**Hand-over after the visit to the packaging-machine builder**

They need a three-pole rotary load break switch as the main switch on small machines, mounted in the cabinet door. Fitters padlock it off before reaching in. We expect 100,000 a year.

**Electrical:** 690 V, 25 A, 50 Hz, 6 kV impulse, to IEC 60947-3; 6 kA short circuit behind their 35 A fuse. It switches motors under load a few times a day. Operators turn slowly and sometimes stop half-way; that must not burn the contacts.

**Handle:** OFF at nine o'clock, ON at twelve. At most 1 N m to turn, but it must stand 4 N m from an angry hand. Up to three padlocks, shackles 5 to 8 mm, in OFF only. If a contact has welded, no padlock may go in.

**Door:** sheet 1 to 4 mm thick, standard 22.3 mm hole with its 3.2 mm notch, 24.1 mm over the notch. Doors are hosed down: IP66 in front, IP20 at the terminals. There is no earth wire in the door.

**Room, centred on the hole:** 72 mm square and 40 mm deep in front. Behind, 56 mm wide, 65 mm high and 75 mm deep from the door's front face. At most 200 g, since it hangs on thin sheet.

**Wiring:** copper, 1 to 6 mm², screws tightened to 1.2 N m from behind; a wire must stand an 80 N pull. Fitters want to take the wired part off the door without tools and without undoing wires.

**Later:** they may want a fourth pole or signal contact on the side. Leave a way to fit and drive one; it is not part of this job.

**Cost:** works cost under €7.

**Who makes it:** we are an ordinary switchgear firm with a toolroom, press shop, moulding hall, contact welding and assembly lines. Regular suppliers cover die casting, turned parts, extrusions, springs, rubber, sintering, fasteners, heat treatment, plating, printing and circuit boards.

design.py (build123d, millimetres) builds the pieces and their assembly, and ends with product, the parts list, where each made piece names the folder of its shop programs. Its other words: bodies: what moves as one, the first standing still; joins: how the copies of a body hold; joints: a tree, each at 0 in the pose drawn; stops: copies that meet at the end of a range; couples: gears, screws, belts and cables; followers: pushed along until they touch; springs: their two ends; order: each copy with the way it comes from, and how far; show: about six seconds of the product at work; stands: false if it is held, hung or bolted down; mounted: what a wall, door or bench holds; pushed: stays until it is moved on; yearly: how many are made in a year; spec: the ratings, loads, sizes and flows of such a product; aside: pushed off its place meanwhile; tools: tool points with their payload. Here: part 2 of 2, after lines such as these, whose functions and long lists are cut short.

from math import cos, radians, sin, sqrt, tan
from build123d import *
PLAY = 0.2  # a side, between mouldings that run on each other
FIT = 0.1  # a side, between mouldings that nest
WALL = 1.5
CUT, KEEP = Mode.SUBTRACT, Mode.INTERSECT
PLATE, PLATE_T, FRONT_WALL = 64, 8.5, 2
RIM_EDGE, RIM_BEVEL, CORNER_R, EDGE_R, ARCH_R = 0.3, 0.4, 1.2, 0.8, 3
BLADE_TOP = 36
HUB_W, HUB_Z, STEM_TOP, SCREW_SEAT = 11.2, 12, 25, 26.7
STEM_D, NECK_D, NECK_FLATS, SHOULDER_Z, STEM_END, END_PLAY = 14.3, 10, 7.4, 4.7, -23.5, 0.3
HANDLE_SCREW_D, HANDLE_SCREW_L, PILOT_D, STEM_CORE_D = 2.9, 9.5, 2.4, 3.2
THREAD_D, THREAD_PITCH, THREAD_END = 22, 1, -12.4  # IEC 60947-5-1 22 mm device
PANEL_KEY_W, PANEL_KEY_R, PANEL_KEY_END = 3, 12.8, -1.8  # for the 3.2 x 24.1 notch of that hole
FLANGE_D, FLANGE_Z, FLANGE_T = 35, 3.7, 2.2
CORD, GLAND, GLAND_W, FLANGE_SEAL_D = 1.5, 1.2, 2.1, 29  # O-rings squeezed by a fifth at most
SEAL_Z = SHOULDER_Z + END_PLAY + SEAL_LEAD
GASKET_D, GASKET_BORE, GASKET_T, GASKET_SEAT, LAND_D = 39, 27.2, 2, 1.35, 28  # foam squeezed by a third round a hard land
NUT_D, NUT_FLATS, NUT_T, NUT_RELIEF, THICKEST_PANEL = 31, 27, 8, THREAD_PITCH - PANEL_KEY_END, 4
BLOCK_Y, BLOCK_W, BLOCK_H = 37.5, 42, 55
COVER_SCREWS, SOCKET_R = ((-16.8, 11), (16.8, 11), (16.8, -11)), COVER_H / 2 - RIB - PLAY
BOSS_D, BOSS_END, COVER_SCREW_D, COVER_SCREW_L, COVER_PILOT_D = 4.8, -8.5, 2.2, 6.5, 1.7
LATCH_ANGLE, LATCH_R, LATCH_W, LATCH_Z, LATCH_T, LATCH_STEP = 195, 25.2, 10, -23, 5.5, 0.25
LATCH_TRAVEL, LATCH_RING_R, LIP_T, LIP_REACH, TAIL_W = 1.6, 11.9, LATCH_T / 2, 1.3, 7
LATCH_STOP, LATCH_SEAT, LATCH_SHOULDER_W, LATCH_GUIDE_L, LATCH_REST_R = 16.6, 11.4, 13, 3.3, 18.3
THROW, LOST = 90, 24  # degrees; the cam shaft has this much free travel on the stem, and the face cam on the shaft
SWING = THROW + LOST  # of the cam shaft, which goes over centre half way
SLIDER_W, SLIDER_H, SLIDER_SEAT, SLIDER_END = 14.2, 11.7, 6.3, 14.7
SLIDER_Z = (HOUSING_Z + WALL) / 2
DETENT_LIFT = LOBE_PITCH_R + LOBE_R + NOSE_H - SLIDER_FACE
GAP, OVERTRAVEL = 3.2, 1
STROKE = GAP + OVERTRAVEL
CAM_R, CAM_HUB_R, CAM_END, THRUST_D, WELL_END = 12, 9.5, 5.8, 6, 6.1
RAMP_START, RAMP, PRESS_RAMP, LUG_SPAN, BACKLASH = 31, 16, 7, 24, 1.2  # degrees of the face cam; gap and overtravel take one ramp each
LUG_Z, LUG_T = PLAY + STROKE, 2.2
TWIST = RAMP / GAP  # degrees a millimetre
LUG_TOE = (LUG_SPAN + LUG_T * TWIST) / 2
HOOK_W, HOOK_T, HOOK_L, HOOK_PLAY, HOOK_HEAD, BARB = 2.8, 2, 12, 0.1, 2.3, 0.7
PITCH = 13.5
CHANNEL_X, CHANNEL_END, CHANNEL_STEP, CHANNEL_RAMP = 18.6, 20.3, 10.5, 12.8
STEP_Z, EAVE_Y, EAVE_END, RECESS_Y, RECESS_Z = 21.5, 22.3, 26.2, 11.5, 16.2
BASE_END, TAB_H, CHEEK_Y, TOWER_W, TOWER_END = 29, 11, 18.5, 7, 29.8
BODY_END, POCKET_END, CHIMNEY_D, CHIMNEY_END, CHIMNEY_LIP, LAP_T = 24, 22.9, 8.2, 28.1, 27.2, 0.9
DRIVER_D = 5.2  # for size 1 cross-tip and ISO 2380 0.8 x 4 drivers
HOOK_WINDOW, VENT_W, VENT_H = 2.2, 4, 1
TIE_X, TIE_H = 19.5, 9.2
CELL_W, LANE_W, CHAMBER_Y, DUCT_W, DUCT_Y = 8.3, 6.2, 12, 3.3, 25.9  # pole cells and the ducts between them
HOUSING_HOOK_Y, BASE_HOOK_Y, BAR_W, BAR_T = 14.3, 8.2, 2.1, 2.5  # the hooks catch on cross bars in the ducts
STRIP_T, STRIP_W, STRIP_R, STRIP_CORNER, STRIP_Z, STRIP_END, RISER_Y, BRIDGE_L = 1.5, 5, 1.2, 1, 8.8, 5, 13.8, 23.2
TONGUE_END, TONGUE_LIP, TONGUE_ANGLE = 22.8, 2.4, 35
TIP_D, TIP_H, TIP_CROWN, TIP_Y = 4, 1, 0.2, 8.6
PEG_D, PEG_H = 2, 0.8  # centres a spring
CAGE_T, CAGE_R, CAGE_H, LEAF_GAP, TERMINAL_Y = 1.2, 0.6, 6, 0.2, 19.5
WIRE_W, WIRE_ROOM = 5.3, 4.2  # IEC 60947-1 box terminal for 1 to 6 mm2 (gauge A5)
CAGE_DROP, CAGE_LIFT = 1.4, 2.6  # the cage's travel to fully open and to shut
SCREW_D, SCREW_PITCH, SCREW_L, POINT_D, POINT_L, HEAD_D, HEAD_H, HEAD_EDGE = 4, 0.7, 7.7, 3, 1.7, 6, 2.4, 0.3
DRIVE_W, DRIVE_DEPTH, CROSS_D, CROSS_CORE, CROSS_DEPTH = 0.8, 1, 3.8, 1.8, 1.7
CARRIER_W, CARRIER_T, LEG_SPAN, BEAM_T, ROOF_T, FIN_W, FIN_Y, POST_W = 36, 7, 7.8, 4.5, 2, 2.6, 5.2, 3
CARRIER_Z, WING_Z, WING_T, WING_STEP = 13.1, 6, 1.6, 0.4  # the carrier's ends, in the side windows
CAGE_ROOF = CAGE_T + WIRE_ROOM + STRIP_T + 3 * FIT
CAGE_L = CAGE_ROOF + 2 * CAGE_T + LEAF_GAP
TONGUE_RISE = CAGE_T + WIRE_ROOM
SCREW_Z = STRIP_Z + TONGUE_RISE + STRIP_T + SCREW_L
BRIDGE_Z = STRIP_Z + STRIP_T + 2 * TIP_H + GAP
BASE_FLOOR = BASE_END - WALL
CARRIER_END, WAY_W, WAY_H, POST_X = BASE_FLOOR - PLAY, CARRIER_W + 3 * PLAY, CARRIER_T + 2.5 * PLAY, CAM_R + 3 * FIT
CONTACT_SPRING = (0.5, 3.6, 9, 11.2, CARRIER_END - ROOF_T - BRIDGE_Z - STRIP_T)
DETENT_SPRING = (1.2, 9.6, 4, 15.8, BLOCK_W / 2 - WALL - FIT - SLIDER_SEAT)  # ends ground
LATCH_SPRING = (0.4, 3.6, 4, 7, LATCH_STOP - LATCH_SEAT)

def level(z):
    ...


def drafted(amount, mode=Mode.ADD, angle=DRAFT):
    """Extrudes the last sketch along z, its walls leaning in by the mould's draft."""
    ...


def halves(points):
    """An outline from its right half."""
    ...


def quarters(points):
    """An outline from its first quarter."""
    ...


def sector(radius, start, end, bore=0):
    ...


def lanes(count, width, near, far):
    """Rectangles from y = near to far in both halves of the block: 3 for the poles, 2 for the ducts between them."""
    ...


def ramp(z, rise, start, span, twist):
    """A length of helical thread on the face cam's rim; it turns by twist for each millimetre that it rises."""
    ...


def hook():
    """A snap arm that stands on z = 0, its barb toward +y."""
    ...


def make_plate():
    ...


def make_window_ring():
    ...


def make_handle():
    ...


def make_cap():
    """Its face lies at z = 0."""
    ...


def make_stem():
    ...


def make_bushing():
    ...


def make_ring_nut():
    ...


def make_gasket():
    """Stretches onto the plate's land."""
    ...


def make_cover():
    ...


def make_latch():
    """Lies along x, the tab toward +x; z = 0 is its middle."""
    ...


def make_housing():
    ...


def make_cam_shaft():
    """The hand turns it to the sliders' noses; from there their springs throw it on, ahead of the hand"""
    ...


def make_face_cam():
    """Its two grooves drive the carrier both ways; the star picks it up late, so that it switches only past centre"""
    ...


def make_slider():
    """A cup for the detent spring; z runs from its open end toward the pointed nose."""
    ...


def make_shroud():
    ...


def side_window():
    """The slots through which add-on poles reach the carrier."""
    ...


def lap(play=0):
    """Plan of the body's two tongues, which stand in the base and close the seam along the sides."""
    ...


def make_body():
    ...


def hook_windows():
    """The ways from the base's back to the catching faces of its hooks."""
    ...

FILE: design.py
def make_base():
    top, side = BLOCK_H / 2, (BLOCK_W + PLAY) / 2
    waist = [(side, TAB_H / 2), (CHANNEL_X, TAB_H / 2), (CHANNEL_X, CHEEK_Y), (side, EAVE_Y - FIT)]
    with BuildPart() as base:
        with BuildSketch(level(EAVE_END)):
            RectangleRounded(BLOCK_W + PLAY, BLOCK_H + PLAY, CORNER_R)
            Polygon(*quarters([*waist, (side, BLOCK_H)]), align=None, mode=KEEP)
        drafted(BASE_END - EAVE_END)
        with BuildSketch(Plane.YZ):
            RectangleRounded(BLOCK_H + 2 * PLAY, 2 * BASE_END, 3.5)
        extrude(amount=BLOCK_W, both=True, mode=KEEP)
        with BuildSketch(level(EAVE_END)), GridLocations(PITCH, top + TERMINAL_Y - TOWER_W / 2, 3, 2):
            RectangleRounded(TOWER_W, top - TERMINAL_Y + TOWER_W / 2, 0.8)
        drafted(TOWER_END - EAVE_END)
        with BuildSketch(level(EAVE_END)):
            Polygon(*quarters([*waist, (CHANNEL_X, EAVE_Y - FIT), (CHANNEL_X, top - WALL - FIT)]), align=None)
        drafted(RECESS_Z + FIT - EAVE_END)
        with BuildSketch(level(RECESS_Z)), GridLocations(0, BLOCK_H, 1, 2):
            Rectangle(2 * BLOCK_W, BLOCK_H - 2 * RECESS_Y)
        extrude(amount=STEP_Z + FIT - RECESS_Z, mode=CUT)
        with BuildSketch(level(RECESS_Z)):
            Rectangle(2 * (CHANNEL_X + PLAY), BLOCK_H)
            Rectangle(2 * (TIE_X + PLAY), TIE_H + 2 * PLAY)
        drafted(BODY_END - RECESS_Z, CUT)
        add(side_window(), mode=CUT)
        # The body's cells, ducts and ways run on to the floor, with room for its tongues and chimneys
        with BuildSketch(level(BODY_END)):
            add([lanes(3, CELL_W - FIT, 0, CHAMBER_Y), lap(FIT)])
            add([lanes(2, DUCT_W, 0, BASE_HOOK_Y - HOOK_T), lanes(2, DUCT_W, HOUSING_HOOK_Y - WALL, top - 2 * WALL)])
            Rectangle(WAY_W, WAY_H + FIT)
        drafted(BASE_FLOOR - BODY_END, CUT)
        for d, start, end in ((CHIMNEY_D + PLAY, BODY_END, CHIMNEY_END + FIT), (DRIVER_D, TOWER_END, BODY_END)):
            with BuildSketch(level(start)), GridLocations(PITCH, 2 * TERMINAL_Y, 3, 2):
                Circle(d / 2)
            drafted(end - start, CUT)
        # Each arc chamber has a vent of its own to the rear
        with BuildSketch(level(BASE_END)), GridLocations(PITCH, 2 * (CHAMBER_Y - VENT_H), 3, 2):
            SlotOverall(VENT_W, VENT_H)
        extrude(amount=-WALL, mode=CUT)
        # Prongs pass behind the housing's hooks and lock them
        with BuildSketch(level(BODY_END)):
            add(lanes(2, HOOK_W, BASE_HOOK_Y + BAR_W + 2.5 * FIT, HOUSING_HOOK_Y - HOOK_T + FIT / 2))
        drafted(-HOOK_L)
        chamfer(base.edges().group_by(Axis.Z)[0], 0.4)
        # Hooks, each over a window
        with PolarLocations(BASE_HOOK_Y, 2, 90), GridLocations(0, PITCH, 1, 2), Locations((0, 0, BODY_END)):
            add(hook(), rotation=(180, 0, -90))
        add(hook_windows(), mode=CUT)
    return base.part


def make_carrier():
    """A beam with a leg for each pole and a fin for each duct. Lies as it is moulded: y runs rearward, z = 0 is its middle."""
    seat, beam, edge = CARRIER_END - ROOF_T, CARRIER_END - BEAM_T, CARRIER_W / 2
    # A length of thread that runs in the face cam's groove
    with BuildPart() as lug:
        with BuildSketch(level(LUG_Z)):
            add(sector(CAM_R + 1, 1 - LUG_TOE, LUG_TOE - 1))
            with Locations((CAM_HUB_R + 2.5 * FIT, 0)):
                Rectangle(CAM_R, CARRIER_T - PLAY, align=(Align.MIN, Align.CENTER), mode=KEEP)
        extrude(amount=LUG_T)
        add(ramp(LUG_Z - 1, LUG_T + 2, -LUG_TOE - TWIST, LUG_SPAN, TWIST), mode=KEEP)
    with BuildPart() as carrier:
        with BuildSketch():
            Polygon(*halves([(POST_X, CARRIER_Z), (POST_X, LUG_Z), (POST_X + POST_W, LUG_Z), (POST_X + POST_W, CARRIER_Z),
                             (edge - WING_T, CARRIER_Z), (edge - WING_T, WING_Z), (edge, WING_Z), (edge, CARRIER_Z), (edge - WING_STEP, CARRIER_Z), (edge - WING_STEP, CARRIER_END)]), align=None)
            with Locations((0, BRIDGE_Z)), GridLocations(PITCH, 0, 3, 1):
                Rectangle(STRIP_W + 2 * PLAY, seat - BRIDGE_Z, align=(Align.CENTER, Align.MIN), mode=CUT)
            with GridLocations(PITCH, 0, 2, 1):
                Rectangle(PITCH - LEG_SPAN, 2 * beam, mode=CUT)
        drafted(CARRIER_T / 2)
        with BuildSketch(), Locations((0, CARRIER_Z)), GridLocations(PITCH, 0, 2, 1):
            Rectangle(FIN_W, CARRIER_END - CARRIER_Z, align=(Align.CENTER, Align.MIN))
        drafted(FIN_Y)
        mirror(about=Plane.XY)
        with Locations(Rot(X=-90)), PolarLocations(0, 2):
            add(lug.part)
        with Locations(Pos(Y=seat) * Rot(X=90)), GridLocations(PITCH, 0, 3, 1):
            Cylinder(PEG_D / 2, 2 * PEG_H)
    return carrier.part


def contact_line():
    """Middle line of a fixed contact: foot, riser, tongue and lip."""
    mid, turn = STRIP_T / 2, radians(TONGUE_ANGLE)
    riser, tongue = RISER_Y + mid, TONGUE_RISE + mid
    return [(STRIP_END, mid), (riser, mid), (riser, tongue), (TONGUE_END, tongue), (TONGUE_END + TONGUE_LIP * cos(turn), tongue + TONGUE_LIP * sin(turn))]


def make_fixed_contact():
    """Its foot carries the tip; the cage lifts the wire against its tongue, whose lip leads the wire in."""
    with BuildPart() as contact:
        with BuildSketch(Plane.YZ):
            with BuildLine():
                FilletPolyline(*contact_line(), radius=STRIP_R + STRIP_T / 2)
            trace(line_width=STRIP_T)
        extrude(amount=STRIP_W / 2, both=True)
        corners = contact.edges().filter_by(lambda edge: abs(edge.length - STRIP_T) < 0.001).group_by(Axis.Y)
        fillet(corners[0] + corners[-1], STRIP_CORNER)
    return contact.part


def make_bridge():
    with BuildPart() as bridge:
        with BuildSketch():
            RectangleRounded(STRIP_W, BRIDGE_L, STRIP_T)
        extrude(amount=STRIP_T)
        # A half-sheared peg centres the spring
        with Locations((0, 0, STRIP_T)):
            Cylinder(PEG_D / 2, 2 * PEG_H)
        Cylinder(PEG_D / 2, 2 * PEG_H, mode=CUT)
    return bridge.part


def turned(profile):
    with BuildPart() as solid:
        with BuildSketch(Plane.XZ):
            Polygon(*profile, align=None)
        revolve()
    return solid.part


def make_tip():
    """A crowned button, resistance welded to its strip."""
    with BuildPart() as tip:
        with BuildSketch(Plane.XZ):
            with BuildLine():
                crown = TangentArc((0, TIP_H), (TIP_D / 2, TIP_H - TIP_CROWN), tangent=(1, 0))
                Polyline(crown @ 1, (TIP_D / 2, 0), (0, 0), crown @ 0)
            make_face()
        revolve()
    return tip.part


def cage_line():
    """Middle line of the cage's strip, from the inner leaf round to the outer one."""
    mid = CAGE_T / 2
    side, inner, outer = WIRE_W / 2 + mid, CAGE_ROOF + mid, CAGE_L - mid
    return [(WIRE_W / 2 - PLAY, inner), (-side, inner), (-side, mid), (side, mid), (side, outer), (-side - mid, outer)]


def make_cage():
    """Folded from strip; the thread runs through both of its lapped ends"""
    with BuildPart() as cage:
        with BuildSketch(Plane.XZ):
            with BuildLine():
                FilletPolyline(*cage_line(), radius=CAGE_R + CAGE_T / 2)
            trace(line_width=CAGE_T)
        extrude(amount=CAGE_H / 2, both=True)
        with Locations(level(CAGE_L)):
            Hole(SCREW_D / 2, CAGE_L / 2)
    return cage.part


def cross():
    """Outline of a size 1 cross recess"""
    arm, core, end = DRIVE_W / 2, CROSS_CORE / 2, CROSS_D / 2
    return quarters([(end, arm), (core, arm), (arm, core), (arm, end)])


def make_terminal_screw():
    """M4 with a plus-minus head; backed right out, it turns freely on its dog point"""
    shank, point = SCREW_D / 2, POINT_D / 2
    with BuildPart() as screw:
        add(turned([(0, HEAD_H), (HEAD_D / 2, HEAD_H), (HEAD_D / 2, 0), (shank, 0), (shank, POINT_L - SCREW_L), (point, POINT_L - SCREW_L), (point, -SCREW_L), (0, -SCREW_L)]))
        chamfer(screw.edges().sort_by(Axis.Z)[-1], HEAD_EDGE)
        with BuildSketch(level(HEAD_H)):
            Polygon(*cross(), align=None)
        extrude(amount=-CROSS_DEPTH, mode=CUT)
        with Locations((0, 0, HEAD_H)):
            Box(HEAD_D + 1, DRIVE_W, 2 * DRIVE_DEPTH, mode=CUT)
    return screw.part


def make_spring(wire, outer, coils, free, fitted):
    with BuildPart() as spring:
        with BuildSketch():
            Circle(outer / 2)
            Circle(outer / 2 - wire, mode=CUT)
        extrude(amount=fitted)
    return spring.part


def make_tapping_screw(d, length):
    return turned([(0, -length), (0.1 * d, -length), (d / 2, 0.8 * d - length), (d / 2, 0), (0.95 * d, 0), (0.95 * d, 0.48 * d), (0.62 * d, 0.83 * d), (0, 0.83 * d)])


def make_o_ring(bore):
    return Torus((bore + CORD) / 2, CORD / 2)


FRONT = Location((0, 0, PLATE / 2), (90, 0, 0))
REAR = Location((0, BLOCK_Y, PLATE / 2), (-90, 0, 0))
NUT = FRONT * Rot(X=180)
LATCH = REAR * Rot(Z=LATCH_ANGLE)
POLES = [REAR * Pos(X=k * PITCH) for k in (-1, 0, 1)]
ENDS = [pole * Rot(Z=turn) for pole in POLES for turn in (180, 0)]  # terminals 1 to 6, odd ones on top
SIDES = [REAR * Rot(Z=turn) for turn in (0, 180)]
CONTACT_SPRINGS = [pole * Pos(Z=BRIDGE_Z + STRIP_T) for pole in POLES]
DETENT_SPRINGS = [side * Location((SLIDER_SEAT, 0, SLIDER_Z), (0, 90, 0)) for side in SIDES]
LATCH_SPRING_AT = LATCH * Location((-LATCH_SEAT, 0, LATCH_Z + LATCH_T - PLAY - LATCH_SPRING[1] / 2), (0, -90, 0))

if __name__ == "__main__":
    slider, contact, bridge, tip = make_slider(), make_fixed_contact(), make_bridge(), make_tip()
    cage, screw = make_cage(), make_terminal_screw()
    assembly = Compound(children=[
        FRONT * make_plate(),  # Front plate-1
        FRONT * make_window_ring(),  # Window ring-1
        FRONT * make_handle(),  # Handle-1
        FRONT * Pos(Z=BLADE_TOP) * make_cap(),  # Cap-1
        FRONT * Pos(Z=SCREW_SEAT) * make_tapping_screw(HANDLE_SCREW_D, HANDLE_SCREW_L),  # Handle screw-1
        FRONT * make_stem(),  # Stem-1
        FRONT * Pos(Z=SEAL_Z + GLAND_W / 2) * make_o_ring(NECK_D),  # Stem seal-1
        FRONT * make_bushing(),  # Bushing-1
        FRONT * Pos(Z=FLANGE_Z - GLAND / 2) * make_o_ring(FLANGE_SEAL_D),  # Flange seal-1
        FRONT * Pos(Z=GASKET_SEAT - GASKET_T) * make_gasket(),  # Panel gasket-1
        NUT * make_ring_nut(),  # Ring nut-1
        REAR * make_cover(),  # Coupling cover-1
        *[REAR * Pos(x, y, BOSS_END + WALL) * make_tapping_screw(COVER_SCREW_D, COVER_SCREW_L) for x, y in COVER_SCREWS],  # Cover screw
        LATCH * Pos(Z=LATCH_Z + LATCH_T / 2) * make_latch(),  # Latch-1
        LATCH_SPRING_AT * make_spring(*LATCH_SPRING),  # Latch spring-1
        REAR * make_housing(),  # Mechanism housing-1
        REAR * make_cam_shaft(),  # Cam shaft-1
        REAR * make_face_cam(),  # Face cam-1
        *[side * Location((SLIDER_END, 0, SLIDER_Z), (0, -90, 0)) * slider for side in SIDES],  # Detent slider
        *[place * make_spring(*DETENT_SPRING) for place in DETENT_SPRINGS],  # Detent spring
        REAR * make_shroud(),  # Terminal shroud-1
        REAR * make_body(),  # Body-1
        REAR * make_base(),  # Base-1
        REAR * Rot(X=90) * make_carrier(),  # Carrier-1
        *[pole * Pos(Z=BRIDGE_Z) * bridge for pole in POLES],  # Contact bridge
        *[place * make_spring(*CONTACT_SPRING) for place in CONTACT_SPRINGS],  # Contact spring
        *[end * Pos(Z=STRIP_Z) * contact for end in ENDS],  # Fixed contact
        *[end * Pos(0, TIP_Y, STRIP_Z + STRIP_T) * tip for end in ENDS],  # Contact tip
        *[end * Location((0, TIP_Y, BRIDGE_Z), (180, 0, 0)) * tip for end in ENDS],  # Contact tip
        *[end * Pos(0, TERMINAL_Y, STRIP_Z + CAGE_DROP) * cage for end in ENDS],  # Terminal cage
        *[end * Pos(0, TERMINAL_Y, SCREW_Z) * screw for end in ENDS],  # Terminal screw
    ])


def copies(name, first, last):
    return [f"{name}-{n}" for n in range(first, last + 1)]


def made(folder, material, finish, **more):
    return {"folder": folder, "material": material, "finish": finish, **more}


def joint(name, kind, on, place, span, **more):
    """A joint along the z of place; it moves the body of its own name."""
    return {"name": name, "type": kind, "on": on, "moves": name, "at": place.position, "axis": place.z_axis.direction, "range": span, **more}


def seated(copy, place, sizes, start, end):
    return {"copy": copy, "from": [start, place.position], "to": [end, (place * Pos(Z=sizes[4])).position]}


def put(names, way):
    return {"put": [names] if isinstance(names, str) else names, "from": way, "travel": 60}


AHEAD, BEHIND, ABOVE = [0, -1, 0], [0, 1, 0], [0, 0, 1]
BLACK, BLUE = "#2b2a2e plastic", "#2f6cbb plastic"
TWO, THREE, SIX = range(1, 3), range(1, 4), range(1, 7)

product = {
    "name": "Three-pole rotary load break switch, 25 A, for a 22 mm panel hole",
    "yearly": 100000,
    "pieces": {
        "Front plate": made("plate", "PA6-GF30", "#d9d8da plastic"),
        "Window ring": made("window_ring", "PC", "clear"),
        "Handle": made("handle", "PA6-GF30", BLACK),
        "Cap": made("cap", "PA6", BLACK),
        "Handle screw": {"bought": f"TAPPING {HANDLE_SCREW_D}x{HANDLE_SCREW_L}"},
        "Stem": made("stem", "PA6-GF30", BLACK),
        "Stem seal": {"bought": f"ORING {NECK_D}x{CORD}"},
        "Bushing": made("bushing", "PA-MXD6-GF50", BLACK, threads=[{"male": True, "d": THREAD_D, "pitch": THREAD_PITCH, "from": [0, 0, PANEL_KEY_END], "to": [0, 0, THREAD_END]}]),
        "Flange seal": {"bought": f"ORING {FLANGE_SEAL_D}x{CORD}"},
        "Panel gasket": made("gasket", "foam", "black rubber"),  # closed-cell EPDM
        "Ring nut": made("ring_nut", "PA6-GF30", BLACK, threads=[{"male": False, "d": THREAD_D, "pitch": THREAD_PITCH, "from": [0, 0, NUT_RELIEF], "to": [0, 0, NUT_T]}]),
        "Coupling cover": made("cover", "PA6-GF30 V0", BLACK),
        "Cover screw": {"bought": f"TAPPING {COVER_SCREW_D}x{COVER_SCREW_L}"},
        "Latch": made("latch", "PA6", "#ee4a35 plastic"),
        "Latch spring": made("latch_spring", "stainless steel 304", "stainless steel"),
        "Mechanism housing": made("housing", "PA6-GF30 V0", BLACK),
        # Star, sliders and cam grooves are greased for life
        "Cam shaft": made("cam_shaft", "PA-MXD6-GF50 V0", BLACK),
        "Face cam": made("face_cam", "acetal (POM)", "white plastic"),
        "Detent slider": made("slider", "acetal (POM)", "white plastic"),
        "Detent spring": made("detent_spring", "spring steel", "blackened steel"),
        # Creepage between the poles is 10 mm or more, as IEC 60947-1 asks at 690 V
        "Terminal shroud": made("shroud", "PA6-GF30 V0", BLUE),
        "Body": made("body", "PA6-GF30 V0", BLUE),
        "Base": made("base", "PA6-GF30 V0", BLUE),
        "Carrier": made("carrier", "PBT-GF30 V0", "#d5d8d2 plastic"),
        "Contact bridge": made("bridge", "copper ETP", "copper"),
        "Contact spring": made("contact_spring", "stainless steel 304", "stainless steel"),
        "Fixed contact": made("fixed_contact", "copper ETP", "copper"),
        "Contact tip": made("tip", "silver contact AgNi", "silver"),
        "Terminal cage": made("cage", "steel DC01", "zinc steel", threads=[{"male": False, "d": SCREW_D, "pitch": SCREW_PITCH, "from": [0, 0, CAGE_L], "to": [0, 0, CAGE_ROOF]}]),
        "Terminal screw": made("terminal_screw", "bolt steel 23MnB4", "zinc steel", threads=[{"male": True, "d": SCREW_D, "pitch": SCREW_PITCH, "from": [0, 0, -SCREW_PITCH], "to": [0, 0, POINT_L - SCREW_L]}]),
    },
    "bodies": {
        # With the latch pressed, block and cam shaft pull off bushing and stem as "swap" says
        "frame": ["Front plate-1"],
        "handle": ["Handle-1", "Cap-1", "Handle screw-1", "Stem-1"],
        "shaft": ["Cam shaft-1"],
        "cam": ["Face cam-1"],
        "carrier": ["Carrier-1"],
        "latch": ["Latch-1"],
        "nut": ["Ring nut-1"],
        **{f"slider {n}": [f"Detent slider-{n}"] for n in TWO},
        **{f"bridge {n}": [f"Contact bridge-{n}", *copies("Contact tip", 2 * n + 5, 2 * n + 6)] for n in THREE},
        **{f"screw {n}": [f"Terminal screw-{n}"] for n in SIX},
        **{f"cage {n}": [f"Terminal cage-{n}"] for n in SIX},
    },
    "joins": [
        ["Cap-1", "Handle-1", "snap"],
        ["Window ring-1", "Front plate-1", "snap"],
        ["Mechanism housing-1", "Body-1", "snap"],
        ["Base-1", "Body-1", "snap"],
        *[[f"Contact tip-{n}", f"Fixed contact-{n}", "weld"] for n in SIX],
        *[[f"Contact tip-{n + 6}", f"Contact bridge-{(n + 1) // 2}", "weld"] for n in SIX],
    ],
    "joints": [
        joint("handle", "hinge", "frame", REAR, [0, THROW], holds_by=["Cam shaft-1", "Stem-1"]),  # the sprung shaft keeps it at its stops
        joint("shaft", "hinge", "frame", REAR, [0, SWING], holds_by=["Detent slider-1", "Cam shaft-1"]),  # both sliders hold it
        joint("cam", "hinge", "frame", REAR, [-LOST, THROW]),
        joint("carrier", "slide", "frame", REAR * Pos(Z=BRIDGE_Z), [-STROKE - PLAY, PLAY]),
        joint("latch", "slide", "frame", LATCH_SPRING_AT, [0, LATCH_TRAVEL]),
        joint("nut", "screw", "frame", NUT, [0, 360 * THICKEST_PANEL / THREAD_PITCH], pitch=THREAD_PITCH),  # it comes right off once the block is off
        *[joint(f"slider {n}", "slide", "frame", place, [0, DETENT_LIFT]) for n, place in zip(TWO, DETENT_SPRINGS)],
        *[joint(f"bridge {n}", "slide", "carrier", place, [0, OVERTRAVEL + PLAY]) for n, place in zip(THREE, CONTACT_SPRINGS)],
        *[joint(f"screw {n}", "hinge", "frame", end * Pos(0, TERMINAL_Y, SCREW_Z), [-360 * CAGE_LIFT / SCREW_PITCH, 360 * CAGE_DROP / SCREW_PITCH]) for n, end in zip(SIX, ENDS)],
        *[joint(f"cage {n}", "slide", "frame", end * Pos(0, TERMINAL_Y, STRIP_Z), [-CAGE_DROP, CAGE_LIFT]) for n, end in zip(SIX, ENDS)],
    ],
    "stops": [
        *[{"joint": "handle", "at": at, "between": ["Handle-1", "Bushing-1"]} for at in (0, THROW)],
        *[{"joint": "shaft", "at": at, "between": ["Cam shaft-1", "Mechanism housing-1"]} for at in (0, SWING)],
        *[{"joint": "latch", "at": at, "between": ["Latch-1", "Coupling cover-1"]} for at in (0, LATCH_TRAVEL)],
        *[{"joint": f"bridge {n}", "at": 0, "between": [f"Contact bridge-{n}", "Carrier-1"]} for n in THREE],
        *[{"joint": f"cage {n}", "at": -CAGE_DROP, "between": [f"Terminal cage-{n}", "Terminal shroud-1"]} for n in SIX],
        *[{"joint": f"cage {n}", "at": CAGE_LIFT, "between": [f"Terminal cage-{n}", f"Fixed contact-{n}"]} for n in SIX],
    ],
    "couples": [{"follows": f"cage {n}", "drive": f"screw {n}", "ratio": -SCREW_PITCH / 360, "between": [f"Terminal cage-{n}", f"Terminal screw-{n}"]} for n in SIX],
    "followers": [
        # The hand alone drives the whole stroke; past centre the springs throw the shaft LOST further
        {"joint": "shaft", "between": ["Cam shaft-1", "Stem-1"], "pushed": True},
        {"joint": "cam", "between": ["Face cam-1", "Cam shaft-1"], "pushed": True},
        {"joint": "carrier", "between": ["Carrier-1", "Face cam-1"], "pushed": True},
        *[{"joint": f"slider {n}", "between": [f"Detent slider-{n}", "Cam shaft-1"], "toward": -1} for n in TWO],
        *[{"joint": f"bridge {n}", "between": [f"Contact tip-{2 * n + 6}", f"Contact tip-{2 * n}"], "toward": -1} for n in THREE],
    ],
    "springs": [
        seated("Latch spring-1", LATCH_SPRING_AT, LATCH_SPRING, "latch", "frame"),
        *[seated(f"Detent spring-{n}", place, DETENT_SPRING, f"slider {n}", "frame") for n, place in zip(TWO, DETENT_SPRINGS)],
        *[seated(f"Contact spring-{n}", place, CONTACT_SPRING, f"bridge {n}", "carrier") for n, place in zip(THREE, CONTACT_SPRINGS)],
    ],
    "order": [
        *[{"group": f"terminal {n}", "steps": [
            {"put": [f"Fixed contact-{n}"]},
            put(f"Contact tip-{n}", BEHIND),
            {"put": [f"Terminal cage-{n}"], "path": [[0, 2, 0], [0, 0, 20 if n % 2 else -20]]},
            put(f"Terminal screw-{n}", BEHIND)]} for n in SIX],
        *[{"group": f"tipped bridge {n}", "steps": [{"put": [f"Contact bridge-{n}"]}, put(copies("Contact tip", 2 * n + 5, 2 * n + 6), AHEAD)]} for n in THREE],
        {"group": "moving contacts", "steps": [
            {"put": ["Carrier-1"]},
            *[{"put": [f"@tipped bridge {n}"], "path": [[0, 2, 0], [0, 0, BRIDGE_L]]} for n in THREE],
            put(copies("Contact spring", 1, 3), ABOVE)]},
        {"group": "mechanism", "steps": [
            {"put": ["Coupling cover-1"]},
            *[put(name, BEHIND) for name in ("Latch-1", "Latch spring-1", "Mechanism housing-1", copies("Cover screw", 1, 3))],
            *[{"group": f"detent {n}", "steps": [{"put": [f"Detent slider-{n}"]}, put(f"Detent spring-{n}", place.z_axis.direction)]} for n, place in zip(TWO, DETENT_SPRINGS)],
            *[put(name, BEHIND) for name in ("Cam shaft-1", "@detent 1", "@detent 2", "Face cam-1")]]},
        {"group": "front unit", "steps": [
            {"put": ["Front plate-1"]},
            *[put(name, AHEAD) for name in ("Flange seal-1", "Bushing-1", "Window ring-1")],
            {"group": "sealed stem", "steps": [{"put": ["Stem-1"]}, put("Stem seal-1", AHEAD)]},
            put("@sealed stem", BEHIND),
            *[put(name, AHEAD) for name in ("Handle-1", "Handle screw-1", "Cap-1")],
            *[put(name, BEHIND) for name in ("Panel gasket-1", "Ring nut-1")]]},
        {"put": ["Body-1"]},
        *[put(f"@terminal {n}", AHEAD) for n in SIX],
        *[put(name, AHEAD) for name in ("Terminal shroud-1", "@mechanism")],
        *[put(name, BEHIND) for name in ("@moving contacts", "Base-1")],
        {**put("@front unit", AHEAD), "aside": {"Latch-1": LATCH_SPRING_AT.z_axis.direction * LATCH_TRAVEL}},
    ],
    "show": [
        {"move": {"handle": THROW}, "seconds": 1.5},
        {"move": {"handle": 0}, "seconds": 1.5},
        {"move": {"latch": LATCH_TRAVEL}, "seconds": 0.6},
        {"move": {"latch": 0}, "seconds": 0.6},
        {"move": {"handle": THROW}, "seconds": 1},
        {"move": {"handle": 0}, "seconds": 1},
    ],
    "stands": False,
    "mounted": ["Front plate-1"],  # the panel is clamped between plate and ring nut
    "spec": {
        "mates": [["Bushing-1", "22 mm device"]],
        "swap": {"pull": BEHIND, "grip": "Body-1", "release": "latch", "live": False, "tools": False},
        "volts": 690, "amps": 25, "hz": 50, "ka": 6, "bil_kv": 6, "watts_lost": 2.4, "cooling": "AN", "ip": 66, "grams": 180,
        "work": [{"drive": "handle", "by": "hand", "out": "carrier", "travel": STROKE}],
        "loads": [
            {"joint": "handle", "newton_metres": 4},  # a hand's full force on the stops; it switches at 0.7 at most
            {"joint": "screw 1", "newton_metres": 1.2},
            {"on": "Terminal cage-1", "newtons": 80, "way": ABOVE},  # IEC 60947-1 pull on a wire of 6 mm2, for one minute only
        ],
    },
}
